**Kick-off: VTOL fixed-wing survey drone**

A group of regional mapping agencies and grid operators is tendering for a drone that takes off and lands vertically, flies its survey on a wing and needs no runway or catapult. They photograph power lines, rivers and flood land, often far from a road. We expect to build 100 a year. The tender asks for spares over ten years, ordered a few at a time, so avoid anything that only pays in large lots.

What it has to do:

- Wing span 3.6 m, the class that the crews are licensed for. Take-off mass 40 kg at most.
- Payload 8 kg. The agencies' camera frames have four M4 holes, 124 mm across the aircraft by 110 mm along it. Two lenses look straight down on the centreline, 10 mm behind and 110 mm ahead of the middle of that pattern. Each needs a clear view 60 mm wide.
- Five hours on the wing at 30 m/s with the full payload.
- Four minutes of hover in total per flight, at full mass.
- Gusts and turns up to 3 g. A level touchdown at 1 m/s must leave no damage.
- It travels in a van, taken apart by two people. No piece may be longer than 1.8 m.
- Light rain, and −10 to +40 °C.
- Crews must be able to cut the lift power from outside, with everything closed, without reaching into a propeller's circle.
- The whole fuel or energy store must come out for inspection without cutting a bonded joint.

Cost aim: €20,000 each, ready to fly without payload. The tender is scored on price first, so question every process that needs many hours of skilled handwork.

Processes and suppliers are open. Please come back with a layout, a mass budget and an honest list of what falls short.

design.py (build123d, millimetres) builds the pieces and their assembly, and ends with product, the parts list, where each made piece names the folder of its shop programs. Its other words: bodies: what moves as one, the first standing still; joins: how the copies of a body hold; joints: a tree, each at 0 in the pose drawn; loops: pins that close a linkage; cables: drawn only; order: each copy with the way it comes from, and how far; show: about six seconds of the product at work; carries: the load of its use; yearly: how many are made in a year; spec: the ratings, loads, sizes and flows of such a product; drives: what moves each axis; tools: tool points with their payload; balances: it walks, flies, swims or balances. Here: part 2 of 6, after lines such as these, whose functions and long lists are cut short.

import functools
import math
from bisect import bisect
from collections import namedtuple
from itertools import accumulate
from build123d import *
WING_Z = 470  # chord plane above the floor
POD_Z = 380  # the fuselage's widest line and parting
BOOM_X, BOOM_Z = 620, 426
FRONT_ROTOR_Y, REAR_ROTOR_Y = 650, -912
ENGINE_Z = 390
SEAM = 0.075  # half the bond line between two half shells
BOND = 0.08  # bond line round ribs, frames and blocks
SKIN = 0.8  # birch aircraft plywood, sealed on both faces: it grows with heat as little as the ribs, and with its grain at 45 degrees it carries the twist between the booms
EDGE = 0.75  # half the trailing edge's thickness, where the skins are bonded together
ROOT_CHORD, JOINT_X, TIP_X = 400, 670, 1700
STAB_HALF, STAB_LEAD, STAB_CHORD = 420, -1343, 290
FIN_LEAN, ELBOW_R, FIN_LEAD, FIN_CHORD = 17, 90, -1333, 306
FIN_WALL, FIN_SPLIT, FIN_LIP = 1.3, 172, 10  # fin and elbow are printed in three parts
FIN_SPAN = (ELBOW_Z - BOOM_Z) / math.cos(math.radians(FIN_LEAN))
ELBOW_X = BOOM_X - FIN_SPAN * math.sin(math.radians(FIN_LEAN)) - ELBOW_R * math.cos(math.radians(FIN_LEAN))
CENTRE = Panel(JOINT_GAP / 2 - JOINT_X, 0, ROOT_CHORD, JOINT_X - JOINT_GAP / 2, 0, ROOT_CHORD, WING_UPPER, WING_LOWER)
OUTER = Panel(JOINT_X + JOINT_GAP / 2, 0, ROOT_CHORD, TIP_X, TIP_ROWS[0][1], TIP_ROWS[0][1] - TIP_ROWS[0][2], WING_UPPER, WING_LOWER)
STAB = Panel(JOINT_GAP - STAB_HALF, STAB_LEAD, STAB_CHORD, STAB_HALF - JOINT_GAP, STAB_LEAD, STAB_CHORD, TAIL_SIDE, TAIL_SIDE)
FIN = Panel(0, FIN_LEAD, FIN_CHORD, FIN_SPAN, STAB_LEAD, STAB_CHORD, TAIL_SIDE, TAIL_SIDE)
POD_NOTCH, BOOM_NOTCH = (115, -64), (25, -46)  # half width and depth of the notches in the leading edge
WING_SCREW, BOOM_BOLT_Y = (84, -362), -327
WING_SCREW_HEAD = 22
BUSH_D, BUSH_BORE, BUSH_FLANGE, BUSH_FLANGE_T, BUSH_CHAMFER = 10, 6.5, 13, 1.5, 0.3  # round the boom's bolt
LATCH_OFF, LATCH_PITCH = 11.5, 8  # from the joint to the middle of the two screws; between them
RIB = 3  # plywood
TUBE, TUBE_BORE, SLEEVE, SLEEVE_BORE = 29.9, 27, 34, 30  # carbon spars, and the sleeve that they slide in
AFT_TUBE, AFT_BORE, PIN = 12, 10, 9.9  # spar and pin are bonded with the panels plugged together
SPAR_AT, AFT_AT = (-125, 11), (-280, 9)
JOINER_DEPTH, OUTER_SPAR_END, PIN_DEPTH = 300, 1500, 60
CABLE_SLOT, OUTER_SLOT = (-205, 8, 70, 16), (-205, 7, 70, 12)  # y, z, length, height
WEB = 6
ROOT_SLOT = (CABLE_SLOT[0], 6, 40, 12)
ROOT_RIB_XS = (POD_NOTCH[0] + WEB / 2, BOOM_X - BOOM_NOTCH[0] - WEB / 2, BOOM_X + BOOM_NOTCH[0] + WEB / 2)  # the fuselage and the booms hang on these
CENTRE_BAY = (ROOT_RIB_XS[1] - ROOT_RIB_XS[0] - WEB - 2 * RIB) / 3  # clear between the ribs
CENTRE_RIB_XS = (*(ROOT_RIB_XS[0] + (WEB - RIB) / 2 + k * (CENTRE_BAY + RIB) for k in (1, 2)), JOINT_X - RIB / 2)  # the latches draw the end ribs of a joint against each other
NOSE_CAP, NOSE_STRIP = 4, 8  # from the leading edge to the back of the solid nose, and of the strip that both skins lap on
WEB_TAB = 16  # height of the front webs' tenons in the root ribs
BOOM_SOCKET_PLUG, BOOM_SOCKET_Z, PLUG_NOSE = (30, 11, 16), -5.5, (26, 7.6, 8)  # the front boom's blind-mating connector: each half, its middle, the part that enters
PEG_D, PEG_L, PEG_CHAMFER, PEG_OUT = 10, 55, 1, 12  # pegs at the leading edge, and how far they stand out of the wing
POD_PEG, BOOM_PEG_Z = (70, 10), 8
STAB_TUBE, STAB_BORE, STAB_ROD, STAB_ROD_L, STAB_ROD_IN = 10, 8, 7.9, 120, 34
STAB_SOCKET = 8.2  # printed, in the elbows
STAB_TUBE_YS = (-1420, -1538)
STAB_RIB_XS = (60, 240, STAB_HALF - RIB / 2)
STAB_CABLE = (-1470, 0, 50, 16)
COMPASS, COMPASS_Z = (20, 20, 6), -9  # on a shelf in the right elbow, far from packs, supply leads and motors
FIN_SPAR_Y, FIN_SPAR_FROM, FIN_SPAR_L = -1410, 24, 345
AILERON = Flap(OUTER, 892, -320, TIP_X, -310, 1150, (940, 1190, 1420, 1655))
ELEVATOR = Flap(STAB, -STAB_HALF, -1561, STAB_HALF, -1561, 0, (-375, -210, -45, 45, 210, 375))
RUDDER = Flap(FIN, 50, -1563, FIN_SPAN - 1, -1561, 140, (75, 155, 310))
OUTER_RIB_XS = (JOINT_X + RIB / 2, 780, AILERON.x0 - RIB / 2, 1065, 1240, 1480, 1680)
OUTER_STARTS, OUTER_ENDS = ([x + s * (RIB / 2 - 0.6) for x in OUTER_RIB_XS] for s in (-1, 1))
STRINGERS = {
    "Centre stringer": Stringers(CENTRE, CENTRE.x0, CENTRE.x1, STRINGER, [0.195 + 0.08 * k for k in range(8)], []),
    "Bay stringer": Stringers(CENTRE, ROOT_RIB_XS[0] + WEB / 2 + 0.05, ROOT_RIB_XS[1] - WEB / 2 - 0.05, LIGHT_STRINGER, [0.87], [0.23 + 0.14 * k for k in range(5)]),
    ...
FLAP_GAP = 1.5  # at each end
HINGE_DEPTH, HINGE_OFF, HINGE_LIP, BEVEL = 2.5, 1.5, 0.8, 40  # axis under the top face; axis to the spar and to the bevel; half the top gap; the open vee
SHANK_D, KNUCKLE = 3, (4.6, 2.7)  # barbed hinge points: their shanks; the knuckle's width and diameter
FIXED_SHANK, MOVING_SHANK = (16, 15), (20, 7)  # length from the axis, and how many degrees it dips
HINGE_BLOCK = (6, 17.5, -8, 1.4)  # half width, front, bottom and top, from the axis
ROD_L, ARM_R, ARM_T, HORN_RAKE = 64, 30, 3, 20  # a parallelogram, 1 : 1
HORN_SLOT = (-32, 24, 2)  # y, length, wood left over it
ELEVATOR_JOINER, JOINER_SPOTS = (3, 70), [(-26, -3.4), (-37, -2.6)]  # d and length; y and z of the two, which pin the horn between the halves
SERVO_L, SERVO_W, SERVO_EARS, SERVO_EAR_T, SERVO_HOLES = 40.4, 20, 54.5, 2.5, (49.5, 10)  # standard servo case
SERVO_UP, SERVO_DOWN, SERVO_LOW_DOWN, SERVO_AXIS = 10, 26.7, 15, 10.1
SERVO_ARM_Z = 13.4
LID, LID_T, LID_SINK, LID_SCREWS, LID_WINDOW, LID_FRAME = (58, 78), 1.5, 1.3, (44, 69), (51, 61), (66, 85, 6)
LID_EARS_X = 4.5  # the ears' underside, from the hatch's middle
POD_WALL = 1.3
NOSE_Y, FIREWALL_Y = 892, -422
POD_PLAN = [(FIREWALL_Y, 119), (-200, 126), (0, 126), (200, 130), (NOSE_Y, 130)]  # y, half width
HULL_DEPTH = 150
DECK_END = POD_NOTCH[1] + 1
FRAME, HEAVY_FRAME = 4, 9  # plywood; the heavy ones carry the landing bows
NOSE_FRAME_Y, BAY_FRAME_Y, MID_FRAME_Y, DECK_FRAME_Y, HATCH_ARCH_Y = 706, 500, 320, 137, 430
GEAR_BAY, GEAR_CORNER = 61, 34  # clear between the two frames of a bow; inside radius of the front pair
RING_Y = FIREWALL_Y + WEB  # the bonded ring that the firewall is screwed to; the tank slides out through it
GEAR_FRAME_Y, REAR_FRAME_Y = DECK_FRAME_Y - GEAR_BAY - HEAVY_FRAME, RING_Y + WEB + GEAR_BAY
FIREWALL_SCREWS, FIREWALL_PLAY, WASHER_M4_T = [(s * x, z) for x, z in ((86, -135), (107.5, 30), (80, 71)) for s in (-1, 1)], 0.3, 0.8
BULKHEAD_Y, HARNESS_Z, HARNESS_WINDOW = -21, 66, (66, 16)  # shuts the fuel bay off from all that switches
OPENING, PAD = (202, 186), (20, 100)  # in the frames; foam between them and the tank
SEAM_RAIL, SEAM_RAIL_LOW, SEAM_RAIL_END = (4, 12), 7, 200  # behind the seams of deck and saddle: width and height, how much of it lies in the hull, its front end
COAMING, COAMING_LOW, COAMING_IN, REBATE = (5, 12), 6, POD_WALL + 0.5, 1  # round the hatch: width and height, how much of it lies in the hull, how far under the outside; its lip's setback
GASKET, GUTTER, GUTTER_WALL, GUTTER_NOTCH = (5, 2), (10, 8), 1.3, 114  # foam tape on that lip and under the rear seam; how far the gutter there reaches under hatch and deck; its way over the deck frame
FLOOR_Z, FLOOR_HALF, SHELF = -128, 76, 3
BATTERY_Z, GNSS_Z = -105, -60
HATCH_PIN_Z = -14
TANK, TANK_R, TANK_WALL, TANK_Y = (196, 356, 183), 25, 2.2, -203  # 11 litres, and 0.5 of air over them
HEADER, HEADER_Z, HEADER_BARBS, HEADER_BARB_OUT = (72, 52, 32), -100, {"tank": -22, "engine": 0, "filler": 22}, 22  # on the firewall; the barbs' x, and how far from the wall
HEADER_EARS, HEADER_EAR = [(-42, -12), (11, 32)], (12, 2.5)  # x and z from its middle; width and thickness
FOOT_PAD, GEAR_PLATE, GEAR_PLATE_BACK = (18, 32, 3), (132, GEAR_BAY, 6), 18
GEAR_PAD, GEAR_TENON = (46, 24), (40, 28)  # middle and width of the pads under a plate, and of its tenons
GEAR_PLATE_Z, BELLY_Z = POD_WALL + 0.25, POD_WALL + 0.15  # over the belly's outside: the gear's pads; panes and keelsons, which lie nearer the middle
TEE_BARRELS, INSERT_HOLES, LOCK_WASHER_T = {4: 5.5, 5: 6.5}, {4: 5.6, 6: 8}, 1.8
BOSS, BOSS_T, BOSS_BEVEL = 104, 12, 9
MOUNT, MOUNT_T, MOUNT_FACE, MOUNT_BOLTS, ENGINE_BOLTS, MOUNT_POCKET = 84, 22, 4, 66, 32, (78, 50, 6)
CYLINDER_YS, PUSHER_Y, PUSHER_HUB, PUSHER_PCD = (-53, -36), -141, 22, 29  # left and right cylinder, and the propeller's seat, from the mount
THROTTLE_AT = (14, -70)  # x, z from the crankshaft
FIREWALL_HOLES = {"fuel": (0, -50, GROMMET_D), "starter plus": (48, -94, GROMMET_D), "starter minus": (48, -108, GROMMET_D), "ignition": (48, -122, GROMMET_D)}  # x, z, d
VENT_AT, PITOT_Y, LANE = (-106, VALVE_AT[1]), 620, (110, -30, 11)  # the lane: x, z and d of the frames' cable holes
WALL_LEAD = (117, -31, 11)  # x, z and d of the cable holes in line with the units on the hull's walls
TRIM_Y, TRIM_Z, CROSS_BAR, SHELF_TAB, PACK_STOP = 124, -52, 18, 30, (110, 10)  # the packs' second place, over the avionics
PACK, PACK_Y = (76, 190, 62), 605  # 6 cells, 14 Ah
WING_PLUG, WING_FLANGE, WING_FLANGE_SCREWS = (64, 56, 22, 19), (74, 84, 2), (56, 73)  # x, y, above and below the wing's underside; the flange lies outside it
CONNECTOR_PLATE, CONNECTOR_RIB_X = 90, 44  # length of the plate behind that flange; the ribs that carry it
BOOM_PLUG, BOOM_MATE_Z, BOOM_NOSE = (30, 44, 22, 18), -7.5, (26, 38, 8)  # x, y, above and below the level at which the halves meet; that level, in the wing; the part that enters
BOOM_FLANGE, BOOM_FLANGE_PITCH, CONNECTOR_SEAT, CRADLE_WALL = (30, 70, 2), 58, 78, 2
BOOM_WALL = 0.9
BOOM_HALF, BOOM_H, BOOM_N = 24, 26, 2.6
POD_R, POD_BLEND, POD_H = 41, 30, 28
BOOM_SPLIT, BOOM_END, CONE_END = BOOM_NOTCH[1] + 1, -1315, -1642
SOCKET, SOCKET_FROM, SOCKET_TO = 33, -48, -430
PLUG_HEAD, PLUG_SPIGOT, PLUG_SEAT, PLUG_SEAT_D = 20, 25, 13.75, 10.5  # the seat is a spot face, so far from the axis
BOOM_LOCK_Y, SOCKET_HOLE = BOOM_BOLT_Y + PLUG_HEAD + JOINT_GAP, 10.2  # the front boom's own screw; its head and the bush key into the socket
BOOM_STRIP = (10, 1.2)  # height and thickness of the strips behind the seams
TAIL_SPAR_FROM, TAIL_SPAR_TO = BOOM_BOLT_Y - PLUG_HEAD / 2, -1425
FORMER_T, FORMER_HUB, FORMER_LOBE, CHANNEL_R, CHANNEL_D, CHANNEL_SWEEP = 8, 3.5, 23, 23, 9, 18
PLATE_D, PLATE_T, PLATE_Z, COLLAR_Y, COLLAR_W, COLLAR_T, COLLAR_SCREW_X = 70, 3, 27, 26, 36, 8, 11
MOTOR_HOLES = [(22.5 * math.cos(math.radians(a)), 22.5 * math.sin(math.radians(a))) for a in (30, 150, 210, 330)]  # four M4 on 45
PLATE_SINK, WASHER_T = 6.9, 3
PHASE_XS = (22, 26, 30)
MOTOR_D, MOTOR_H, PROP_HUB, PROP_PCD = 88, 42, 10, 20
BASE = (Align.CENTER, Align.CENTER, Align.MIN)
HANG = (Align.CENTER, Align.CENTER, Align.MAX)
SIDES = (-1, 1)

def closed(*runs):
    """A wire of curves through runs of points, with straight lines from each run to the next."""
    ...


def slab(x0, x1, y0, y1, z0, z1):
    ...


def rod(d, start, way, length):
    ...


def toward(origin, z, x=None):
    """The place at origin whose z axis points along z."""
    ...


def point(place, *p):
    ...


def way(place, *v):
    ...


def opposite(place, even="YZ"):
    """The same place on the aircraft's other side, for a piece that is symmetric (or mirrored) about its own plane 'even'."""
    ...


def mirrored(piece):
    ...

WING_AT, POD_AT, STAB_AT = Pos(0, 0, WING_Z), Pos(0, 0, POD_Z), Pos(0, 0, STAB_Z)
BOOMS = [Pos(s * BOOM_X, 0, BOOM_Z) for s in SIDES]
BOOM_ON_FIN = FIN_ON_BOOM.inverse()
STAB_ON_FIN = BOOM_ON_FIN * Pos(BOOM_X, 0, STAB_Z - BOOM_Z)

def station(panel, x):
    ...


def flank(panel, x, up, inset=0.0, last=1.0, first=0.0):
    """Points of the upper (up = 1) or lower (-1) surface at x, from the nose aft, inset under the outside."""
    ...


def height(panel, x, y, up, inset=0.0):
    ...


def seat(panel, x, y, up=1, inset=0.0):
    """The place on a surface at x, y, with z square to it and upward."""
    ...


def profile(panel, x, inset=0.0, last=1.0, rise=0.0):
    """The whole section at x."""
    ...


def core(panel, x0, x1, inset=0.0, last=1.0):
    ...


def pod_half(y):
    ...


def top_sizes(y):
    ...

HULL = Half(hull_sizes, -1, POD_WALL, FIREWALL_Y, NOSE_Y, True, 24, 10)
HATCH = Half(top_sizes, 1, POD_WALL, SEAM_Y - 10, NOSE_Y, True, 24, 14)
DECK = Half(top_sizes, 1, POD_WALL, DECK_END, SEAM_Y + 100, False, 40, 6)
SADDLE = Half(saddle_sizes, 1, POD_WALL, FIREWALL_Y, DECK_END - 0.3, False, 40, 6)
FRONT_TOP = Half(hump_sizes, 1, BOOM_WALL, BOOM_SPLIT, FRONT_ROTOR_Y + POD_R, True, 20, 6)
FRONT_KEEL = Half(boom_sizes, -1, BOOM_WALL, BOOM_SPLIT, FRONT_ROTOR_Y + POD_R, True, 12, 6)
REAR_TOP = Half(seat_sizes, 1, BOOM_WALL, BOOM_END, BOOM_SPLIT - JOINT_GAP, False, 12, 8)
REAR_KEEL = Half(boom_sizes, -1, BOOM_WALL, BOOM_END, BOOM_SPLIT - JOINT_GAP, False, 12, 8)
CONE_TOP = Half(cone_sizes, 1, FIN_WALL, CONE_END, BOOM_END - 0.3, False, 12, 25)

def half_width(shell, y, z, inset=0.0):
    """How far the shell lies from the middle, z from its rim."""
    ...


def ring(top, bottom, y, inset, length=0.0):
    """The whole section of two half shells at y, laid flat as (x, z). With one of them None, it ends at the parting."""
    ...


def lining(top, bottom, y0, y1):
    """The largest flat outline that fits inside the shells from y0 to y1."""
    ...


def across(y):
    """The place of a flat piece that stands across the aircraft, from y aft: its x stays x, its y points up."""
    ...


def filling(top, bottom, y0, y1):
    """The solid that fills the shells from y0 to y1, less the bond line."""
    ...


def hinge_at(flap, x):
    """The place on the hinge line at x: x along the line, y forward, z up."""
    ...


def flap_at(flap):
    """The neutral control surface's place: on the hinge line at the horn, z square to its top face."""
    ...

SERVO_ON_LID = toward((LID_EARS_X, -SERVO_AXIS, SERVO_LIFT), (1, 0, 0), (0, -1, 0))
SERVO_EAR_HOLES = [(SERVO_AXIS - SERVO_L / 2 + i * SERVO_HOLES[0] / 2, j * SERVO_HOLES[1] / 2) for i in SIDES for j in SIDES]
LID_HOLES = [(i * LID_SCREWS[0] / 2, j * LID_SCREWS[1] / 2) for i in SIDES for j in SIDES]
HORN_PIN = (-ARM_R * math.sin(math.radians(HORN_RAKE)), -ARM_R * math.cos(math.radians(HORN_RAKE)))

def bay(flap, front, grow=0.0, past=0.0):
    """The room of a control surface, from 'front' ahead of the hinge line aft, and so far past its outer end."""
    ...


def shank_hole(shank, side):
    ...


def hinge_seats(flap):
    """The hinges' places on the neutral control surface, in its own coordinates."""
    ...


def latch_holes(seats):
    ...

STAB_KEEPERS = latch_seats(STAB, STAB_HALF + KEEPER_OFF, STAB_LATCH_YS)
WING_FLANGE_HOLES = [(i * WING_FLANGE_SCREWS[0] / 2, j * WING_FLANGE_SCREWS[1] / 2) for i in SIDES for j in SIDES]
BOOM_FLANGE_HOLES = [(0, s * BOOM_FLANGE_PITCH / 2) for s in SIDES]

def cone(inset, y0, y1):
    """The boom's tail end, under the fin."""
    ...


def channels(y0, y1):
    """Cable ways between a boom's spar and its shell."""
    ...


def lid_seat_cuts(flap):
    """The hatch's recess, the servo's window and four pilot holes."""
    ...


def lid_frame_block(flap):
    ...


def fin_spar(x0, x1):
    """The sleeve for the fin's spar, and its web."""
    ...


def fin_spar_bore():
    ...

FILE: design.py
def rudder_hinges(x0, x1):
    """The bosses for the hinge points that lie between x0 and x1, and their holes."""
    half, front, bottom, _ = HINGE_BLOCK
    places = [hinge_at(RUDDER, x) for x in RUDDER.hinges if x0 < x < x1]
    holes = [shank_hole(FIXED_SHANK, 1), slab(-KNUCKLE[0] / 2 - 0.1, KNUCKLE[0] / 2 + 0.1, 0, HINGE_OFF + 1.8, -2.4, 1.3)]
    return [place * slab(-half, half, 0, front - 0.5, bottom, 8) for place in places], [place * hole for place in places for hole in holes]


@functools.cache
def make_left_fin():
    """x runs up the span, z out of the outer face."""
    front, top = CONE_TOP.front, FIN_SPLIT - 0.05
    bosses, holes = rudder_hinges(0, top)
    with BuildPart() as hollow:
        add(core(FIN, 2, top + 1, FIN_WALL, 0.9), clean=False)
        add([bay(RUDDER, HINGE_OFF, 1.5), lid_frame_block(RUDDER), *bosses], clean=False, mode=Mode.SUBTRACT)
        add(BOOM_ON_FIN * cone(FIN_WALL, CONE_END + 4, front + 1), clean=False)
        add(fin_spar(12, top - FIN_LIP - 1), clean=False, mode=Mode.SUBTRACT)
        add(rod(TUBE + 3.4, (0, TAIL_SPAR_TO - 2, 0), (0, 1, 0), front - TAIL_SPAR_TO + 4), clean=False, mode=Mode.SUBTRACT)  # socket for the boom's spar
        add([BOOM_ON_FIN * slab(-x, x, TAIL_SPAR_TO + 4, front - 4, *zs) for x, zs in ((30, (-0.8, 0.8)), (0.8, (-30, 0)))], clean=False, mode=Mode.SUBTRACT)
    with BuildPart() as fin:
        add(core(FIN, 1, top), clean=False)
        add(bay(RUDDER, HINGE_OFF), clean=False, mode=Mode.SUBTRACT)
        add(BOOM_ON_FIN * cone(0, CONE_END, front), clean=False)
        add(hollow.part, clean=False, mode=Mode.SUBTRACT)
        add([rod(TUBE + 0.2, (0, TAIL_SPAR_TO - 0.1, 0), (0, 1, 0), 200), fin_spar_bore(), lid_seat_cuts(RUDDER), *holes], clean=False, mode=Mode.SUBTRACT)
    return fin.part


def make_right_fin():
    return mirrored(make_left_fin())


def fin_lip(foot, inner):
    """The lip that is bonded into the piece below, or the opening in it."""
    if inner:
        return core(FIN, foot - FIN_LIP - 1, foot + 4, FIN_WALL + BOND + 1.2, 0.68)
    return core(FIN, foot - FIN_LIP, foot + 1, FIN_WALL + BOND, 0.71)


@functools.cache
def make_left_fin_top():
    foot, top = FIN_SPLIT + 0.05, FIN_SPAN - 0.1
    bosses, holes = rudder_hinges(foot, top)
    with BuildPart() as hollow:
        add([core(FIN, foot + 3, top + 1, FIN_WALL, 0.9), fin_lip(foot, True)], clean=False)
        add([bay(RUDDER, HINGE_OFF, 1.5, 9), *fin_spar(foot + 5, top - FIN_LIP - 1), *bosses], clean=False, mode=Mode.SUBTRACT)
    with BuildPart() as fin:
        add([core(FIN, foot, top), fin_lip(foot, False)], clean=False)
        add(bay(RUDDER, HINGE_OFF, past=9), clean=False, mode=Mode.SUBTRACT)
        add(hollow.part, clean=False, mode=Mode.SUBTRACT)
        add([fin_spar_bore(), *holes], clean=False, mode=Mode.SUBTRACT)
    return fin.part


def make_right_fin_top():
    return mirrored(make_left_fin_top())


def tail_bend(inset, last, end):
    """The bend at the left fin's top, and the straight stub up to x = end."""
    bend = Solid.revolve(Face(profile(STAB, -ELBOW_X, inset, last)), 90 - FIN_LEAN, Axis((-ELBOW_X, 0, -ELBOW_R), (0, -1, 0)))
    return [STAB_ON_FIN * s for s in (bend, core(STAB, -ELBOW_X, end, inset, last))]


@functools.cache
def make_left_elbow():
    end, keepers = -STAB_HALF, [opposite(place) for place in STAB_KEEPERS]
    with BuildPart() as hollow:
        add(tail_bend(FIN_WALL, 0.9, end - 2), clean=False)
        add(slab(0, FIN_SPAN + 2, -2000, 0, -40, 40), clean=False, mode=Mode.SUBTRACT)
        add(fin_lip(FIN_SPAN, True), clean=False)
        add(fin_spar(FIN_SPAN + 5, FIN_SPAR_FROM + FIN_SPAR_L), clean=False, mode=Mode.SUBTRACT)
        add([STAB_ON_FIN * s for y in STAB_TUBE_YS for s in (rod(STAB_SOCKET + 3, (end, y, 0), (-1, 0, 0), STAB_ROD_IN + 2), slab(end - STAB_ROD_IN, end, y - 0.6, y + 0.6, -25, 25))],
            clean=False, mode=Mode.SUBTRACT)  # sleeves for the stabiliser's rods
        add([STAB_ON_FIN * place * slab(-8, 12, -5, 5, -7.5, 2) for place in keepers], clean=False, mode=Mode.SUBTRACT)
        add(STAB_ON_FIN * slab(end - COMPASS[0] - 5, end, STAB_CABLE[0] - 13, STAB_CABLE[0] + 13, COMPASS_Z - 1.5, COMPASS_Z), clean=False, mode=Mode.SUBTRACT)  # shelf
    with BuildPart() as elbow:
        add([*tail_bend(0, 1, end), fin_lip(FIN_SPAN, False)], clean=False)
        add(hollow.part, clean=False, mode=Mode.SUBTRACT)
        add(fin_spar_bore(), clean=False, mode=Mode.SUBTRACT)
        add([STAB_ON_FIN * rod(STAB_SOCKET, (end + 1, y, 0), (-1, 0, 0), STAB_ROD_IN + 1) for y in STAB_TUBE_YS], clean=False, mode=Mode.SUBTRACT)
        add([STAB_ON_FIN * Solid.make_cone(STAB_SOCKET / 2 + 1.5, STAB_SOCKET / 2 - 0.5, 2, Plane((end + 0.5, y, 0), z_dir=(-1, 0, 0))) for y in STAB_TUBE_YS],
            clean=False, mode=Mode.SUBTRACT)  # lead-in
        add(STAB_ON_FIN * slab(end - 4, end + 1, STAB_CABLE[0] - 12, STAB_CABLE[0] + 12, COMPASS_Z, 6), clean=False, mode=Mode.SUBTRACT)  # for the elevator's plug or the compass
        add([STAB_ON_FIN * hole * rod(1.7, (0, 0, 1), (0, 0, -1), 10) for hole in latch_holes(keepers)], clean=False, mode=Mode.SUBTRACT)
    return elbow.part


def make_right_elbow():
    return mirrored(make_left_elbow())


def flap_planes(flap):
    """The bevel and the lower face, in the control surface's own coordinates, with their normals pointing out."""
    own, hinge = flap_at(flap).inverse(), hinge_at(flap, flap.link)
    bevel = own * hinge * Rot(-BEVEL, 0, 0) * toward((0, -HINGE_OFF, 0), (0, 1, 0))
    return Plane(bevel), Plane(own * seat(flap.panel, flap.link, hinge.position.Y - 30, -1) * Rot(180, 0, 0))


def flap_outline(flap, x0, x1):
    own = flap_at(flap).inverse()
    a, b = (point(own, x, station(flap.panel, x)[0] - station(flap.panel, x)[1], EDGE) for x in (x0, x1))
    return [(x1 - flap.link, -HINGE_LIP), (x0 - flap.link, -HINGE_LIP), (x0 - flap.link, a.Y), (x1 - flap.link, b.Y)]


AILERON_ENDS = (AILERON.x0 + FLAP_GAP + 2, AILERON.x1 - FLAP_GAP)
RUDDER_ENDS = (RUDDER.x0 + FLAP_GAP, RUDDER.x1 - FLAP_GAP)
ELEVATOR_ENDS = (ARM_T / 2 + 0.05, ELEVATOR.x1 - FLAP_GAP)


def control_surface(flap, ends):
    with BuildPart() as surface:
        with BuildSketch(Plane.XY.offset(HINGE_DEPTH)):
            Polygon(*flap_outline(flap, *ends), align=None)
        extrude(amount=-30)
        for plane in flap_planes(flap):
            split(bisect_by=plane, keep=Keep.BOTTOM)
        add([place * shank_hole(MOVING_SHANK, -1) for place in hinge_seats(flap) if place.position.X > ends[0] - flap.link], mode=Mode.SUBTRACT)
        if flap is ELEVATOR:  # bores for the joiners
            add([rod(ELEVATOR_JOINER[0] + 0.1, (0, y, z), (1, 0, 0), ELEVATOR_JOINER[1] / 2 + 1) for y, z in JOINER_SPOTS], mode=Mode.SUBTRACT)
        else:  # slot for the horn
            with BuildSketch(Plane.XY.offset(HINGE_DEPTH - HORN_SLOT[2])):
                with Locations((0, HORN_SLOT[0])):
                    RectangleRounded(ARM_T + 0.2, HORN_SLOT[1], 1.25)
            extrude(amount=-30, mode=Mode.SUBTRACT)
    return surface.part


def make_right_aileron():
    return control_surface(AILERON, AILERON_ENDS)


def make_left_aileron():
    return mirrored(make_right_aileron())


def make_right_elevator():
    return control_surface(ELEVATOR, ELEVATOR_ENDS)


def make_left_elevator():
    return mirrored(make_right_elevator())


def make_left_rudder():
    return control_surface(RUDDER, RUDDER_ENDS)


def make_right_rudder():
    return mirrored(make_left_rudder())


# ================================================================ inside the wing and the stabiliser
def plate(sketch, thickness):
    with BuildPart() as part:
        extrude(sketch, amount=thickness, dir=(0, 0, 1))
    return part.part


def rib_outline(panel, x, last):
    upper, lower = ([(y, z) for _, y, z in flank(panel, x + RIB / 2, up, SKIN + BOND, last)] for up in (1, -1))
    upper[0] = lower[0] = (upper[0][0], 0)
    return Face(closed(upper[::-1], lower))


def spar_face_y(flap, x):
    """The front face of the spar that carries a control surface's hinges."""
    return max(point(hinge_at(flap, u), 0, HINGE_OFF + RIB, -6).Y for u in (x - RIB / 2, x + RIB / 2)) + 0.04


def stringer_spots(run):
    return [(1, u) for u in run.upper] + [(-1, u) for u in run.lower]


def stringer_seat(panel, x, up, u):
    lead, chord = station(panel, x)
    return seat(panel, x, lead - u * chord, up, SKIN + BOND)


def stringer_notches(panel, x):
    """For the stringers that pass the rib at x."""
    with BuildSketch() as notches:
        for run in (run for run in STRINGERS.values() if run.panel is panel and run.x0 < x < run.x1):
            for place in (stringer_seat(panel, x, *spot) for spot in stringer_spots(run)):
                normal = way(place, 0, 0, 1)
                with Locations(Pos(place.position.Y, place.position.Z) * Rot(0, 0, math.degrees(math.atan2(-normal.Y, normal.Z)))):
                    Rectangle(run.section[0] + 0.3, 2 * run.section[1] + 0.3)
    return notches.sketch


def stringer_places(name):
    """Where the stringers of a kind start, left before right: z runs along each, and y points at its skin."""
    run, places = STRINGERS[name], []
    for up, u in stringer_spots(run):
        start, end = (stringer_seat(run.panel, x, up, u) for x in (run.x0, run.x1))
        along = end.position - start.position
        places.append((STAB_AT if run.panel is STAB else WING_AT) * toward(start.position, along, way(start, 0, 0, up).cross(along)))
    return places if run.x0 < 0 else [*map(opposite, places), *places]


def make_stringer(name):
    run = STRINGERS[name]
    with BuildPart() as stringer:
        Box(*run.section, run.x1 - run.x0, align=(Align.CENTER, Align.MAX, Align.MIN))
    return stringer.part


Nose = namedtuple("Nose", "panel x0 x1 front back inset")  # front and back: behind the leading edge; inset: under the outside
UNDER_SKINS, OUTSIDE_SKINS = (NOSE_CAP + BOND, NOSE_STRIP, SKIN + BOND), (0, NOSE_CAP, 0)
NOSES = {"centre strip": Nose(CENTRE, ROOT_RIB_XS[0] + WEB / 2, ROOT_RIB_XS[0] + WEB / 2 + CENTRE_BAY, *UNDER_SKINS),
         "outer strip": Nose(OUTER, OUTER.x0 + 0.4, TIP_X - 13, *UNDER_SKINS),
         "stab strip": Nose(STAB, STAB.x0, STAB.x1, *UNDER_SKINS),
         "centre cap": Nose(CENTRE, POD_NOTCH[0], BOOM_X - BOOM_NOTCH[0], *OUTSIDE_SKINS),
         "joint cap": Nose(CENTRE, BOOM_X + BOOM_NOTCH[0], CENTRE.x1, *OUTSIDE_SKINS),
         "outer cap": Nose(OUTER, OUTER.x0 + 0.2, OUTER.x1 - 0.2, *OUTSIDE_SKINS),
         "stab cap": Nose(STAB, STAB.x0, STAB.x1, *OUTSIDE_SKINS)}


def nose_at(where):
    """The place of a nose strip's or cap's flat back: x runs along the span, z points forward."""
    nose = NOSES[where]
    a, b = (Vector(x, station(nose.panel, x)[0] - nose.back, 0) for x in (nose.x0, nose.x1))
    return toward(a, Vector(0, 0, 1).cross(b - a), b - a)


def centre_noses(where, shifts=(0,)):
    """Left and right copies on the centre wing, each so much further out."""
    nose = NOSES[where]
    return [WING_AT * Pos(x, 0, 0) * nose_at(where) for shift in shifts for x in (-shift - nose.x0 - nose.x1, shift)]


def make_nose(where):
    panel, x0, x1, front, back, inset = NOSES[where]
    with BuildPart() as strip:
        add(nose_at(where).inverse() * core(panel, x0 - 2, x1 + 2, inset, 0.04))
        add(slab(0.05, x1 - x0 - 0.05, -30, 30, 0, back - front if front else 2 * back), mode=Mode.INTERSECT)
    return strip.part


def make_left_nose(where):
    return mirrored(make_nose(where))


def nose_cut(panel, x, depth=NOSE_STRIP):
    """What a rib gives up to the nose strip or the cap."""
    with BuildSketch() as cut:
        with Locations((station(panel, x + RIB / 2)[0] - depth - 0.05, 0)):
            Rectangle(depth + 10, 100, align=(Align.MIN, Align.CENTER))
    return cut.sketch


def web_middle(y):
    """Height of the middle of the centre wing's section at the web whose front is at y."""
    return round(sum(height(CENTRE, 0, y, up) for up in SIDES) / 2)


def centre_rib(x, slot):
    with BuildSketch() as rib:
        add(rib_outline(CENTRE, x, 0.95))
        add([nose_cut(CENTRE, x, NOSE_CAP), stringer_notches(CENTRE, x)], mode=Mode.SUBTRACT)
        for at, d in ((SPAR_AT, SLEEVE), (AFT_AT, AFT_TUBE)):
            with Locations(at):
                Circle(d / 2 + 0.1, mode=Mode.SUBTRACT)
        with Locations(slot[:2]):
            SlotOverall(*slot[2:], mode=Mode.SUBTRACT)
    return rib.sketch


def make_centre_rib():
    return plate(centre_rib(CENTRE_RIB_XS[0], CABLE_SLOT), RIB)


def make_root_rib():
    with BuildSketch() as rib:
        add(centre_rib(ROOT_RIB_XS[0], ROOT_SLOT))
        with Locations(*[(y - WEB / 2, web_middle(y)) for y in (POD_NOTCH[1], BOOM_NOTCH[1])]):
            Rectangle(WEB + 0.1, WEB_TAB + 0.1, mode=Mode.SUBTRACT)  # mortises for the front webs
    return plate(rib.sketch, WEB)


CONNECTOR_PLATE_AT = seat(CENTRE, 0, CABLE_SLOT[0], -1, SKIN + BOND)


def make_connector_rib():
    """Leads the push on the wing's connector from its plate to both tubes."""
    slope = way(CONNECTOR_PLATE_AT, 0, 1, 0)
    with BuildSketch() as rib:
        add(centre_rib(CONNECTOR_RIB_X, ROOT_SLOT))
        add(nose_cut(CENTRE, 0, -SPAR_AT[0]), mode=Mode.SUBTRACT)
        with Locations(Pos(CONNECTOR_PLATE_AT.position.Y, CONNECTOR_PLATE_AT.position.Z) * Rot(0, 0, math.degrees(math.atan2(slope.Z, slope.Y)))):
            Rectangle(CONNECTOR_PLATE + 0.2, 2 * WEB + 0.1, mode=Mode.SUBTRACT)
    return plate(rib.sketch, RIB)


def make_connector_plate():
    with BuildSketch() as face:
        Rectangle(2 * CONNECTOR_RIB_X + RIB, CONNECTOR_PLATE)
        RectangleRounded(WING_PLUG[0] + 0.6, WING_PLUG[1] + 0.6, 3, mode=Mode.SUBTRACT)
        with Locations(*WING_FLANGE_HOLES):
            Circle(1.1, mode=Mode.SUBTRACT)
    return plate(face.sketch, WEB)


def make_wing_rib(k):
    x = OUTER_RIB_XS[k]
    lead, chord = station(OUTER, x)
    middle = lambda y: (y, (height(OUTER, x, y, 1) + height(OUTER, x, y, -1)) / 2)
    slot = OUTER_SLOT if k else CABLE_SLOT
    with BuildSketch() as rib:
        add(rib_outline(OUTER, x, 0.95))
        add([nose_cut(OUTER, x), stringer_notches(OUTER, x)], mode=Mode.SUBTRACT)
        if x > AILERON.x0:
            with Locations((spar_face_y(AILERON, x), 0)):
                Rectangle(200, 100, align=(Align.MAX, Align.CENTER), mode=Mode.SUBTRACT)
        with Locations(SPAR_AT):
            Circle(TUBE / 2 + 0.1 if x < OUTER_SPAR_END else 9, mode=Mode.SUBTRACT)
        if k < 2:
            with Locations(AFT_AT):
                Circle(PIN / 2 + 0.1, mode=Mode.SUBTRACT)
        with Locations(slot[:2] if x < OUTER_ENDS[4] else middle(slot[0])):
            SlotOverall(*slot[2:], mode=Mode.SUBTRACT)
        if lead - SPAR_AT[0] > 80:
            with Locations(middle((lead + SPAR_AT[0]) / 2)):
                Circle(round(0.03 * chord), mode=Mode.SUBTRACT)
    return plate(rib.sketch, RIB)

def make_stab_rib():
    with BuildSketch() as rib:
        add(rib_outline(STAB, 0, 0.8))
        add([nose_cut(STAB, 0), stringer_notches(STAB, STAB_RIB_XS[1])], mode=Mode.SUBTRACT)
        with Locations((spar_face_y(ELEVATOR, 0), 0)):
            Rectangle(200, 100, align=(Align.MAX, Align.CENTER), mode=Mode.SUBTRACT)
        with Locations(*[(y, 0) for y in STAB_TUBE_YS]):
            Circle(STAB_TUBE / 2 + 0.1, mode=Mode.SUBTRACT)
        with Locations(STAB_CABLE[:2]):
            SlotOverall(*STAB_CABLE[2:], mode=Mode.SUBTRACT)
        with Locations(((STAB_LEAD + STAB_TUBE_YS[0]) / 2 - 4, 0)):
            Circle(10, mode=Mode.SUBTRACT)
    return plate(rib.sketch, RIB)


def hinge_spar_at(flap):
    return hinge_at(flap, flap.link) * across(HINGE_OFF + RIB)


def hinge_spar(flap, x0, x1):
    own = hinge_spar_at(flap).inverse()

    def corner(x, up):
        y = point(hinge_at(flap, x), 0, HINGE_OFF, 0 if up > 0 else -14).Y
        return tuple(point(own, x, y, height(flap.panel, x, y, up, SKIN + BOND)))[:2]

    with BuildSketch() as spar:
        Polygon(corner(x0, -1), corner(x1, -1), corner(x1, 1), corner(x0, 1), align=None)
        with Locations(*[(place.position.X, 0) for place in hinge_seats(flap)]):
            Rectangle(KNUCKLE[0] + 0.2, 2 * SHANK_D, mode=Mode.SUBTRACT)  # the hinge points pass through
    return plate(spar.sketch, RIB)


def make_aileron_spar():
    return hinge_spar(AILERON, AILERON.x0 + 0.2, AILERON.x1 - 0.3)


def make_elevator_spar():
    return hinge_spar(ELEVATOR, STAB.x0, STAB.x1)


def make_hinge_block():
    """Bonded to the spar's front, so that a hinge's pull presses it on."""
    half, front, bottom, top = HINGE_BLOCK
    with BuildPart() as block:
        add(slab(-half, half, HINGE_OFF + RIB + 0.05, front, bottom, top))
        add(shank_hole(FIXED_SHANK, 1), mode=Mode.SUBTRACT)
    return block.part


POD_WEB_YS = (POD_NOTCH[1], SPAR_AT[0] + SLEEVE / 2 + WEB + 0.05)
BOOM_WEB_YS = (BOOM_NOTCH[1], BOOM_NOTCH[1] + PEG_OUT - PEG_L + WEB)


def web(half, y, pegs, tenons):
    """The outline of a plywood web between two ribs, which carries the pegs."""
    top, bottom = (up * min(up * height(CENTRE, 0, v, up, SKIN + BOND) for v in (y, y - WEB)) for up in (1, -1))
    with BuildSketch() as face:
        with Locations((0, (top + bottom) / 2)):
            Rectangle(2 * half - 0.1, top - bottom)
        if tenons:
            with Locations((0, web_middle(y))):
                Rectangle(2 * (half + WEB) - 0.1, WEB_TAB)
        with Locations(*pegs):
            Circle(PEG_D / 2 + 0.05, mode=Mode.SUBTRACT)
    return face.sketch


def make_pod_web(k):
    with BuildSketch() as face:
        add(web(POD_NOTCH[0], POD_WEB_YS[k], [(s * POD_PEG[0], POD_PEG[1]) for s in SIDES], k == 0))
        with Locations((0, web_middle(POD_WEB_YS[k]))):
            SlotOverall(100, 28, mode=Mode.SUBTRACT)
    return plate(face.sketch, WEB)


def make_boom_web(k):
    with BuildSketch() as face:
        add(web(BOOM_NOTCH[0], BOOM_WEB_YS[k], [(0, BOOM_PEG_Z)], k == 0))
        if k == 0:  # holds the front boom's receptacle
            with Locations((0, BOOM_SOCKET_Z)):
                Rectangle(BOOM_SOCKET_PLUG[0] + 0.1, BOOM_SOCKET_PLUG[1] + 0.1, mode=Mode.SUBTRACT)
        else:  # passes its leads
            with Locations(*[(s * 10.5, BOOM_SOCKET_Z - 1) for s in SIDES]):
                Circle(5, mode=Mode.SUBTRACT)
    return plate(face.sketch, WEB)


def make_peg():
    with BuildPart() as peg:
        Cylinder(PEG_D / 2, PEG_L, align=BASE)
        chamfer(peg.edges().filter_by(GeomType.CIRCLE).sort_by(Axis.Z)[-1], PEG_CHAMFER)
    return peg.part


WING_SCREW_SEAT, BOOM_BOLT_SEAT = 11.5, 8  # above the chord plane


def wing_block(half, y, length):
    """A block that fills the centre wing's section between its skins."""
    with BuildPart() as block:
        add(core(CENTRE, 0.05 - half, half - 0.05, SKIN + BOND, 0.97), clean=False)
        with Locations((0, y)):
            Box(3 * half, length, 100, mode=Mode.INTERSECT)
    return block.part


def make_wing_screw_block():
    with BuildPart() as block:
        add(wing_block(POD_NOTCH[0] - WING_SCREW[0], WING_SCREW[1], 30))
        with Locations((0, WING_SCREW[1])):
            Cylinder(WING_SCREW_HEAD / 2 + 0.5, WING_SCREW_SEAT, align=BASE)
            Cylinder(3.3, 40, mode=Mode.SUBTRACT)
    return block.part


def make_boom_bolt_block():
    with BuildPart() as block:
        add(wing_block(BOOM_NOTCH[0], BOOM_BOLT_Y, 26))
        with Locations((0, BOOM_BOLT_Y, BOOM_BOLT_SEAT - BUSH_FLANGE_T)):
            Cylinder(BUSH_FLANGE / 2 + 0.25, 20, align=BASE, mode=Mode.SUBTRACT)
            Cylinder(BUSH_D / 2 + 0.1, 40, mode=Mode.SUBTRACT)
    return block.part


def make_connector_seat():
    """Bonded between a boom's two root ribs. The wing's half of the connector is screwed into it from below, level, and sunk in the wing's underside."""
    with BuildPart() as block:
        add(wing_block(BOOM_NOTCH[0], CABLE_SLOT[0], CONNECTOR_SEAT))
        split(bisect_by=Plane.XY, keep=Keep.BOTTOM)
        with BuildSketch(Plane.XY.offset(BOOM_MATE_Z + BOOM_FLANGE[2])) as recess:
            with Locations((0, CABLE_SLOT[0])):
                RectangleRounded(BOOM_FLANGE[0] + 0.6, BOOM_FLANGE[1] + 0.6, 3)
        extrude(recess.sketch, amount=-20, mode=Mode.SUBTRACT)
        with BuildSketch():
            with Locations((0, CABLE_SLOT[0])):
                RectangleRounded(BOOM_PLUG[0] + 0.6, BOOM_PLUG[1] + 0.6, 3)
                with Locations(*BOOM_FLANGE_HOLES):
                    Circle(0.85)
        extrude(amount=-20, mode=Mode.SUBTRACT)
        with BuildSketch():  # lightening pockets
            with Locations(*[(s * (BOOM_NOTCH[0] + BOOM_PLUG[0] / 2) / 2, CABLE_SLOT[0]) for s in SIDES]):
                SlotOverall(CONNECTOR_SEAT - 6, 5.5, rotation=90)
        extrude(amount=-6.5, mode=Mode.SUBTRACT)
    return block.part


BUSH_L = WING_Z + BOOM_BOLT_SEAT - BOOM_Z - PLUG_SEAT


def make_boom_bush():
    """Locates the boom under the wing, and takes the bolt's pull down to the seat on the tail spar's plug."""
    with BuildPart() as bush:
        Cylinder(BUSH_FLANGE / 2, BUSH_FLANGE_T, align=HANG)
        Cylinder(BUSH_D / 2, BUSH_L, align=HANG)
        chamfer(bush.edges().filter_by(GeomType.CIRCLE).sort_by(Axis.Z)[0], BUSH_CHAMFER)
        Cylinder(BUSH_BORE / 2, BUSH_L, align=HANG, mode=Mode.SUBTRACT)
    return bush.part


def make_latch_pad():
    with BuildPart() as pad:
        Box(14, 10, 6, align=HANG)
        with GridLocations(LATCH_PITCH, 0, 2, 1):
            Cylinder(0.85, 6, align=HANG, mode=Mode.SUBTRACT)
    return pad.part


def servo_frame(flap):
    with BuildPart() as frame:
        add(lid_frame_block(flap))
        add(core(flap.panel, flap.link - 80, flap.link + 39, SKIN + BOND, 0.9), clean=False, mode=Mode.INTERSECT)
        add(lid_seat_cuts(flap), mode=Mode.SUBTRACT)
    return frame.part


def make_right_servo_frame():
    return servo_frame(AILERON)


def make_left_servo_frame():
    return mirrored(servo_frame(AILERON))


def make_stab_servo_frame():
    return servo_frame(ELEVATOR)


def make_servo_hatch():
    with BuildPart() as hatch:
        with BuildSketch():
            RectangleRounded(*LID, 5)
            with Locations((LID_EARS_X + SERVO_ARM_Z + ARM_T / 2, 0)):
                SlotOverall(60, 5, rotation=90, mode=Mode.SUBTRACT)  # for the arm, either way round
            with Locations(*LID_HOLES):
                Circle(1.25, mode=Mode.SUBTRACT)
        extrude(amount=-LID_T)
        with Locations(*[(LID_EARS_X - 4.5, s * SERVO_HOLES[0] / 2) for s in SIDES]):
            Box(9, 8, SERVO_W - 0.5, align=BASE)  # posts for the ears
        add([SERVO_ON_LID * rod(2.3, (x, y, 1), (0, 0, -1), 11) for x, y in SERVO_EAR_HOLES], mode=Mode.SUBTRACT)
    return hatch.part


def make_horn():
    front, back, top = HORN_SLOT[0] + HORN_SLOT[1] / 2 - 1.3, HORN_SLOT[0] - HORN_SLOT[1] / 2 + 1.3, HINGE_DEPTH - HORN_SLOT[2] - 0.3
    y, z = HORN_PIN
    with BuildSketch() as horn:
        Polygon((front, top), (back, top), (back, -9), (y - 2.6, z - 4.2), (y + 3.4, z + 3.4), (front, -14), align=None)
        with Locations(HORN_PIN):
            Circle(5)
            Circle(1.5, mode=Mode.SUBTRACT)  # tapped M3
        with Locations(*JOINER_SPOTS):
            Circle(ELEVATOR_JOINER[0] / 2 + 0.05, mode=Mode.SUBTRACT)  # for the elevator's joiners; elsewhere the glue rivets through them
    return plate(horn.sketch, ARM_T)


# ================================================================ inside the booms
POD_REACH = math.ceil(math.sqrt((POD_R + POD_BLEND) ** 2 - (BOOM_HALF + POD_BLEND) ** 2))
BOOM_STRIP_YS = {"Front": (BOOM_SPLIT + 17, FRONT_ROTOR_Y - POD_REACH), "Middle": (REAR_ROTOR_Y + POD_REACH, SOCKET_FROM - 2), "Tail": (BOOM_END + 1, REAR_ROTOR_Y - POD_REACH)}
BOOM_STRIP_X = BOOM_HALF - BOOM_WALL - BOND - BOOM_STRIP[1]


def boom_strip_outline():
    half = BOOM_STRIP[0] / 2
    edge = round(half_width(REAR_KEEL, BOOM_END, half, BOOM_WALL + BOND) - BOOM_STRIP_X, 2)
    return [(0, -half), (edge, -half), (BOOM_STRIP[1], 0), (edge, half), (0, half)]


def make_boom_strip(where):
    """Both half shells lap on it; x points out."""
    y0, y1 = BOOM_STRIP_YS[where]
    with BuildPart() as strip:
        with BuildSketch():
            Polygon(*boom_strip_outline(), align=None)
        extrude(amount=y1 - y0)
    return strip.part


def strip_ways(y0, y1):
    half = BOOM_STRIP[0] / 2 + 0.1
    return [slab(*sorted((s * (BOOM_STRIP_X - 0.05), s * BOOM_HALF)), y0, y1, -half, half) for s in SIDES]


def former(bore, pilot):
    with BuildPart() as part:
        extrude(lining(FRONT_TOP, FRONT_KEEL, 400, 400), amount=FORMER_T, dir=(0, 0, 1))
        add([across(0).inverse() * cut for cut in (*channels(-FORMER_T - 1, 1), *strip_ways(-FORMER_T - 1, 1))], mode=Mode.SUBTRACT)
        Cylinder(bore / 2 + FORMER_HUB, FORMER_T, align=BASE)
        Cylinder(bore / 2 + 0.1, FORMER_T, align=BASE, mode=Mode.SUBTRACT)
        if pilot:  # for the speed controller's screw
            add(rod(2.3, (0, -BOOM_H, FORMER_T / 2), (0, 1, 0), 9), mode=Mode.SUBTRACT)
    return part.part


def make_boom_former():
    return former(TUBE, True)


def make_socket_former():
    """A hub with four lobes; the cables pass between them."""
    with BuildPart() as part:
        add(former(SOCKET, False))
        with BuildSketch():
            Circle(SOCKET / 2 + FORMER_HUB)
            Rectangle(2 * BOOM_H, FORMER_LOBE)
            Rectangle(FORMER_LOBE, BOOM_H, align=(Align.CENTER, Align.MAX))
            Rectangle(FORMER_LOBE / 2, BOOM_H, align=(Align.CENTER, Align.MIN))
        extrude(amount=FORMER_T, mode=Mode.INTERSECT)
    return part.part


def make_hump_block():
    y0, y1, peg_z = BOOM_SPLIT, BOOM_SPLIT + 16, WING_Z - BOOM_Z + BOOM_PEG_Z
    with BuildPart() as block:
        add(filling(FRONT_TOP, FRONT_KEEL, y0, y1), clean=False)
        add([rod(TUBE + 0.2, (0, y0 - 1, 0), (0, 1, 0), 20), rod(PEG_D + 0.2, (0, y0 - 1, peg_z), (0, 1, 0), 20)], mode=Mode.SUBTRACT)
        add(Solid.make_cone(PEG_D / 2 + 1.5, PEG_D / 2 - 0.5, 2, Plane((0, y0 - 0.5, peg_z), z_dir=(0, 1, 0))), mode=Mode.SUBTRACT)  # lead-in
        with Locations((0, y0, WING_Z - BOOM_Z + BOOM_SOCKET_Z)):
            Box(BOOM_SOCKET_PLUG[0] + 0.2, 40, BOOM_SOCKET_PLUG[1] + 0.2, mode=Mode.SUBTRACT)  # holds the plug
        add([rod(d, (s * x, y0 - 1, z), (0, 1, 0), 20) for s in SIDES for d, x, z in ((15, 10.5, 64), (14, 11.5, 23))], mode=Mode.SUBTRACT)
    return block.part


def bearing_boss(x, y, z, place):
    """A boss that rises from z to the centre wing's underside."""
    under = place.inverse() * WING_AT * seat(CENTRE, 0, y, -1)
    return rod(16, (x, y, z), (0, 0, 1), 40).split(Plane(under), Keep.BOTTOM)


def make_saddle_block():
    y0, y1 = BOOM_BOLT_Y - 12, BOOM_BOLT_Y + 12
    with BuildPart() as block:
        add(filling(REAR_TOP, REAR_KEEL, y0, y1), clean=False)
        add(bearing_boss(0, BOOM_BOLT_Y, 28, BOOMS[1]))
        add([rod(SOCKET + 0.2, (0, y0 - 1, 0), (0, 1, 0), 30), rod(BUSH_D + 0.3, (0, BOOM_BOLT_Y, 0), (0, 0, 1), 60)], mode=Mode.SUBTRACT)
        add([*channels(y0 - 1, y1 + 1), *strip_ways(y0 - 1, y1 + 1)], mode=Mode.SUBTRACT)
    return block.part


def make_boom_socket():
    """Carbon like the spars that lie in it, so that no couple corrodes the field joint."""
    with BuildPart() as socket:
        with BuildSketch():
            Circle(SOCKET / 2)
            Circle(SLEEVE_BORE / 2, mode=Mode.SUBTRACT)
        extrude(amount=SOCKET_FROM - SOCKET_TO)
        add([rod(SOCKET_HOLE, (0, 0, SOCKET_FROM - y), (0, up, 0), SOCKET) for y, up in ((BOOM_BOLT_Y, 1), (BOOM_LOCK_Y, -1))], mode=Mode.SUBTRACT)
    return socket.part


def make_connector_cradle():
    """Bonded on the socket; it holds the boom's half of the connector upright, and is open aft for the leads."""
    floor = WING_Z - BOOM_Z + BOOM_MATE_Z - BOOM_PLUG[3] - 0.05
    with BuildPart() as cradle:
        with Locations((0, CABLE_SLOT[0], floor)):
            Box(BOOM_PLUG[0] + 2 * CRADLE_WALL, BOOM_PLUG[1] + 2 * CRADLE_WALL, 13)
            with Locations((0, -CRADLE_WALL, 0)):
                Box(BOOM_PLUG[0] + 0.2, BOOM_PLUG[1] + 2 * CRADLE_WALL + 0.2, 20, align=BASE, mode=Mode.SUBTRACT)
        add(rod(SOCKET + 0.2, (0, SOCKET_FROM, 0), (0, -1, 0), SOCKET_FROM - SOCKET_TO), mode=Mode.SUBTRACT)
    return cradle.part


PLUG_BORE, PLUG_CHAMFER = 23, 1


def make_spar_plug():
    with BuildPart() as plug:
        Cylinder(TUBE / 2, PLUG_HEAD, align=HANG)
        Cylinder(TUBE_BORE / 2 - 0.05, PLUG_SPIGOT, align=BASE)
        ends = plug.edges().filter_by(GeomType.CIRCLE).sort_by(Axis.Z)
        chamfer([ends[0], ends[-1]], PLUG_CHAMFER)
        Cylinder(PLUG_BORE / 2, PLUG_SPIGOT, align=BASE, mode=Mode.SUBTRACT)
        add(rod(6, (0, -TUBE, -PLUG_HEAD / 2), (0, 1, 0), 2 * TUBE), mode=Mode.SUBTRACT)  # tapped M6
        add(rod(PLUG_SEAT_D, (0, PLUG_SEAT, -PLUG_HEAD / 2), (0, 1, 0), TUBE), mode=Mode.SUBTRACT)
    return plug.part


COLLAR_LOW, COLLAR_TAP = -18, 9


def make_motor_collar():
    """A motor's two collars are bonded with their plate screwed on, in a fixture that sets the rotor's cant."""
    with BuildPart() as collar:
        with BuildSketch():
            with Locations((0, (PLATE_Z + COLLAR_LOW) / 2)):
                Rectangle(COLLAR_W, PLATE_Z - COLLAR_LOW)
        extrude(amount=COLLAR_T)
        fillet(collar.edges().filter_by(Axis.Z).group_by(Axis.Y)[0], 14)
        Cylinder(TUBE / 2 + 0.05, COLLAR_T, align=BASE, mode=Mode.SUBTRACT)
        for x in (-COLLAR_SCREW_X, COLLAR_SCREW_X):  # tapped M3
            add([rod(3, (x, PLATE_Z, COLLAR_T / 2), (0, -1, 0), COLLAR_TAP), rod(2.5, (x, PLATE_Z, COLLAR_T / 2), (0, -1, 0), COLLAR_TAP + 2)], mode=Mode.SUBTRACT)
    return collar.part


PLATE_SCREWS = [(i * COLLAR_SCREW_X, j * COLLAR_Y) for i in SIDES for j in SIDES]


def make_motor_plate():
    with BuildPart() as part:
        with BuildSketch():
            Circle(PLATE_D / 2)
            Circle(11, mode=Mode.SUBTRACT)
            with Locations(*MOTOR_HOLES):
                Circle(2.25, mode=Mode.SUBTRACT)
            with Locations(*[(s * PLATE_D / 2, 0) for s in SIDES]):
                SlotCenterToCenter(PLATE_D - 2 * PHASE_XS[0], 7, mode=Mode.SUBTRACT)
        extrude(amount=PLATE_T)
        with Locations(*[(x, y, PLATE_T) for x, y in PLATE_SCREWS]):
            CounterSinkHole(1.7, PLATE_SINK / 2, counter_sink_angle=90)
    return part.part


def prop_washer(d, pcd, hole):
    with BuildSketch() as washer:
        Circle(d / 2)
        Circle(5.1, mode=Mode.SUBTRACT)
        with PolarLocations(pcd / 2, 4, 45):
            Circle(hole / 2, mode=Mode.SUBTRACT)
    return plate(washer.sketch, WASHER_T)


def make_propeller_cap():
    return prop_washer(30, PROP_PCD, 3.4)


def make_pusher_washer():
    return prop_washer(41, PUSHER_PCD, 5.5)


# ================================================================ inside the fuselage
TANK_Z = FLOOR_Z + TANK[2] / 2
CRANK_Z = ENGINE_Z - POD_Z
MOUNT_Y = FIREWALL_Y - BOSS_T - MOUNT_T
MOUNT_HOLES = [(i * MOUNT_BOLTS / 2, j * MOUNT_BOLTS / 2) for i in SIDES for j in SIDES]
ENGINE_HOLES = [(i * ENGINE_BOLTS / 2, j * ENGINE_BOLTS / 2) for i in SIDES for j in SIDES]
THROTTLE_SERVO_AT = toward((THROTTLE_AT[0] - ROD_L, FIREWALL_Y, CRANK_Z + THROTTLE_AT[1]), (0, -1, 0), (1, 0, 0))


def rail_x(y):
    """The seam rail's outer face; thickened epoxy fills the shells' draft."""
    return half_width(HULL, y, SEAM_RAIL_LOW + 0.6, POD_WALL + BOND)


def pod_outline(top, y, thickness):
    """A whole frame, notched for the seam rails."""
    rim = min(rail_x(v) for v in (y, y + thickness))
    with BuildSketch() as outline:
        add(lining(top, HULL, y, y + thickness))
        with Locations(*[(s * rim, SEAM_RAIL[1] / 2 - SEAM_RAIL_LOW) for s in SIDES]):
            Rectangle(2 * SEAM_RAIL[0] + 0.2, SEAM_RAIL[1] + 0.2, mode=Mode.SUBTRACT)
        with Locations(*[(s * LANE[0], LANE[1]) for s in SIDES]):
            Circle(LANE[2] / 2, mode=Mode.SUBTRACT)
    return outline.sketch


def frame_opening(width, corner):
    """For the floor, and the tank or the avionics."""
    with BuildSketch() as opening:
        with Locations((0, FLOOR_Z - 1)):
            RectangleRounded(width, OPENING[1], corner, align=(Align.CENTER, Align.MIN))
        with Locations((0, FLOOR_Z - SHELF / 2 + 0.5)):
            Rectangle(2 * FLOOR_HALF + 0.3, SHELF + 1.1)
    return opening.sketch


def tank_opening(width):
    with BuildSketch() as opening:
        add(frame_opening(width, TANK_R))
        with Locations((0, FLOOR_Z + TANK[2])):
            RectangleRounded(HARNESS_WINDOW[0] + 4, 36, 6)  # for cables and hoses
    return opening.sketch


def gear_mortises():
    with BuildSketch() as mortises:
        with Locations(*[(s * GEAR_TENON[0], GEAR_PLATE_Z + 1.5 * GEAR_PLATE[2] + 0.05 - HULL_DEPTH - SEAM) for s in SIDES]):
            Rectangle(GEAR_TENON[1] + 0.1, GEAR_PLATE[2] + 0.4)  # as narrow as the laser cuts this plywood; thickened epoxy fills it
    return mortises.sketch


def front_gear_ring(y):
    """Closed by the cross bar that carries the trim shelf."""
    with BuildSketch() as frame:
        add(pod_outline(DECK, y, HEAVY_FRAME))
        add([frame_opening(OPENING[0], GEAR_CORNER), gear_mortises()], mode=Mode.SUBTRACT)
        with Locations((0, TRIM_Z - SHELF - 0.05)):
            Rectangle(OPENING[0] + 2, CROSS_BAR, align=(Align.CENTER, Align.MAX))
    return frame.sketch


def make_deck_frame():
    with BuildSketch() as frame:
        add(front_gear_ring(DECK_FRAME_Y))
        with Locations((0, FLOOR_Z + OPENING[1] + 29)):
            Ellipse(62, 22, mode=Mode.SUBTRACT)
        with BuildSketch(mode=Mode.SUBTRACT):  # lets the seam's gutter pass
            Rectangle(GUTTER_NOTCH, HULL_DEPTH, align=(Align.CENTER, Align.MIN))
            add(ring(DECK, HULL, DECK_FRAME_Y, LIP_IN + GUTTER_WALL + 0.5), mode=Mode.SUBTRACT)
    return plate(frame.sketch, HEAVY_FRAME)


def make_gear_frame():
    with BuildSketch() as frame:
        add(front_gear_ring(GEAR_FRAME_Y))
        split(bisect_by=Plane.XZ.offset(SHELF + 0.05 - TRIM_Z))
    return plate(frame.sketch, HEAVY_FRAME)


def make_wing_frame():
    with BuildSketch() as frame:
        add(pod_outline(DECK, DECK_END, WEB))
        add(tank_opening(OPENING[0]), mode=Mode.SUBTRACT)
        with Locations(*[(s * POD_PEG[0], WING_Z - POD_Z + POD_PEG[1]) for s in SIDES]):
            Circle(PEG_D / 2 + 0.1, mode=Mode.SUBTRACT)
    return plate(frame.sketch, WEB)


def make_rear_frame():
    with BuildSketch() as frame:
        add(pod_outline(SADDLE, REAR_FRAME_Y, HEAVY_FRAME))
        add([tank_opening(OPENING[0]), gear_mortises()], mode=Mode.SUBTRACT)
    return plate(frame.sketch, HEAVY_FRAME)


def make_firewall_ring():
    with BuildSketch() as frame:
        add(lining(SADDLE, HULL, RING_Y, RING_Y + WEB))
        add([tank_opening(TANK[0] + 2), gear_mortises()], mode=Mode.SUBTRACT)
        with Locations(*FIREWALL_SCREWS):
            Circle(TEE_BARRELS[4] / 2, mode=Mode.SUBTRACT)
    return plate(frame.sketch, WEB)


def make_bulkhead():
    """Bonded all round; the leads in its lanes are potted with fuel-tank sealant."""
    with BuildSketch() as wall:
        add(pod_outline(DECK, BULKHEAD_Y, SHELF))
        with Locations((0, FLOOR_Z - SHELF / 2)):
            Rectangle(2 * FLOOR_HALF + 0.3, SHELF + 0.1, mode=Mode.SUBTRACT)
        with Locations(*[(s * (PACK[0] - SHELF_TAB), TRIM_Z - SHELF / 2) for s in SIDES]):
            Rectangle(SHELF_TAB + 0.1, SHELF + 0.1, mode=Mode.SUBTRACT)
        with Locations((0, HARNESS_Z)):
            RectangleRounded(*HARNESS_WINDOW, 4, mode=Mode.SUBTRACT)  # the harness's lugs and plug pass it one by one
    return plate(wall.sketch, SHELF)


def make_seam_rail():
    """Hull, deck and saddle lap on it. This is the right one; turned over, it is the left."""
    y0 = RING_Y + WEB + 0.1
    ys = [y0 + (SEAM_RAIL_END - y0) * n / 30 for n in range(31)]
    with BuildSketch() as rail:
        add(Face(closed([(rail_x(y), y, 0) for y in ys], [(rail_x(y) - SEAM_RAIL[0], y, 0) for y in ys[::-1]])))
    return plate(rail.sketch, SEAM_RAIL[1])


def bay_frame(y, sill, top):
    with BuildSketch() as frame:
        add(lining(None, HULL, y, y + FRAME))
        with Locations((0, sill + 100)):
            RectangleRounded(OPENING[0], 200, TANK_R - 1, mode=Mode.SUBTRACT)
        with Locations((0, top + 50)):
            Rectangle(300, 100, mode=Mode.SUBTRACT)
        if sill > FLOOR_Z:  # a sill for the floor's end, and a way for the pitot's lead
            with Locations((0, FLOOR_Z - SHELF - 0.05)):
                Rectangle(100, 14, align=(Align.CENTER, Align.MIN), mode=Mode.SUBTRACT)
        else:
            with Locations(*[(s * WALL_LEAD[0], WALL_LEAD[1]) for s in SIDES]):
                Circle(WALL_LEAD[2] / 2, mode=Mode.SUBTRACT)
    return plate(frame.sketch, FRAME)


def make_mid_frame():
    return bay_frame(MID_FRAME_Y, FLOOR_Z - SHELF - 0.05, -16)


def make_bay_frame():
    return bay_frame(BAY_FRAME_Y, BATTERY_Z - SHELF - 0.05, -COAMING_LOW - 0.05)


def make_nose_frame():
    with BuildSketch() as frame:
        add(lining(None, HULL, NOSE_FRAME_Y, NOSE_FRAME_Y + FRAME))
        with Locations((0, BATTERY_Z - SHELF - 0.05)):
            Rectangle(100.3, 30, align=(Align.CENTER, Align.MIN), mode=Mode.SUBTRACT)
        with Locations((0, GNSS_Z - SHELF / 2)):
            Rectangle(40.2, SHELF + 0.2, mode=Mode.SUBTRACT)
        with Locations(*[(s * 72, -40) for s in SIDES]):
            Circle(24, mode=Mode.SUBTRACT)
        with Locations((0, HATCH_PIN_Z)):
            Circle(3.2, mode=Mode.SUBTRACT)
        with Locations(*[(s * pod_half(NOSE_FRAME_Y + FRAME), 0) for s in SIDES]):
            Rectangle(2 * (COAMING_IN + COAMING[0] + 0.4), 2 * COAMING_LOW + 0.1, mode=Mode.SUBTRACT)
    return plate(frame.sketch, FRAME)


def make_firewall():
    """It is bedded in non-setting sealant, and comes off with the engine and the header tank."""
    with BuildSketch() as wall:
        add(ring(SADDLE, HULL, FIREWALL_Y, POD_WALL + FIREWALL_PLAY, WEB))
        with Locations(*FIREWALL_SCREWS):
            Circle(2.25, mode=Mode.SUBTRACT)
        with Locations(*[(x, CRANK_Z + z) for x, z in MOUNT_HOLES]):
            Circle(TEE_BARRELS[5] / 2, mode=Mode.SUBTRACT)
        for x, z, d in FIREWALL_HOLES.values():
            with Locations((x, z)):
                Circle(d / 2, mode=Mode.SUBTRACT)
        with Locations((THROTTLE_SERVO_AT.position.X, THROTTLE_SERVO_AT.position.Z)):
            with Locations((SERVO_AXIS - SERVO_L / 2, 0)):
                Rectangle(SERVO_L + 0.5, SERVO_W + 0.5, mode=Mode.SUBTRACT)
            with Locations(*SERVO_EAR_HOLES):
                Circle(1.1, mode=Mode.SUBTRACT)
        with Locations(*[(x, HEADER_Z + z) for x, z in HEADER_EARS]):
            Circle(1.1, mode=Mode.SUBTRACT)
    return plate(wall.sketch, WEB)


HATCH_FORMER_Y = NOSE_FRAME_Y + FRAME + 1
COAMING_HIGH, LIP_IN = COAMING[1] - COAMING_LOW, COAMING_IN + REBATE


def hatch_arch(y, tongue):
    with BuildSketch() as frame:
        add(lining(HATCH, None, y, y + FRAME))
        add(ring(HATCH, None, y + FRAME, 13), mode=Mode.SUBTRACT)
        Rectangle(3 * pod_half(y), 2 * COAMING_HIGH + 1, mode=Mode.SUBTRACT)  # clears the coaming
        if tongue:
            with Locations((0, HATCH_PIN_Z - 9)):
                Rectangle(18, top_sizes(y)[1] - HATCH_PIN_Z + 1, align=(Align.CENTER, Align.MIN))
            with Locations((0, HATCH_PIN_Z)):
                Circle(3.05, mode=Mode.SUBTRACT)
    return plate(frame.sketch, FRAME)


def make_hatch_former():
    return hatch_arch(HATCH_FORMER_Y, True)


def make_hatch_arch():
    return hatch_arch(HATCH_ARCH_Y, False)


RIM_X = POD_PLAN[-1][1]
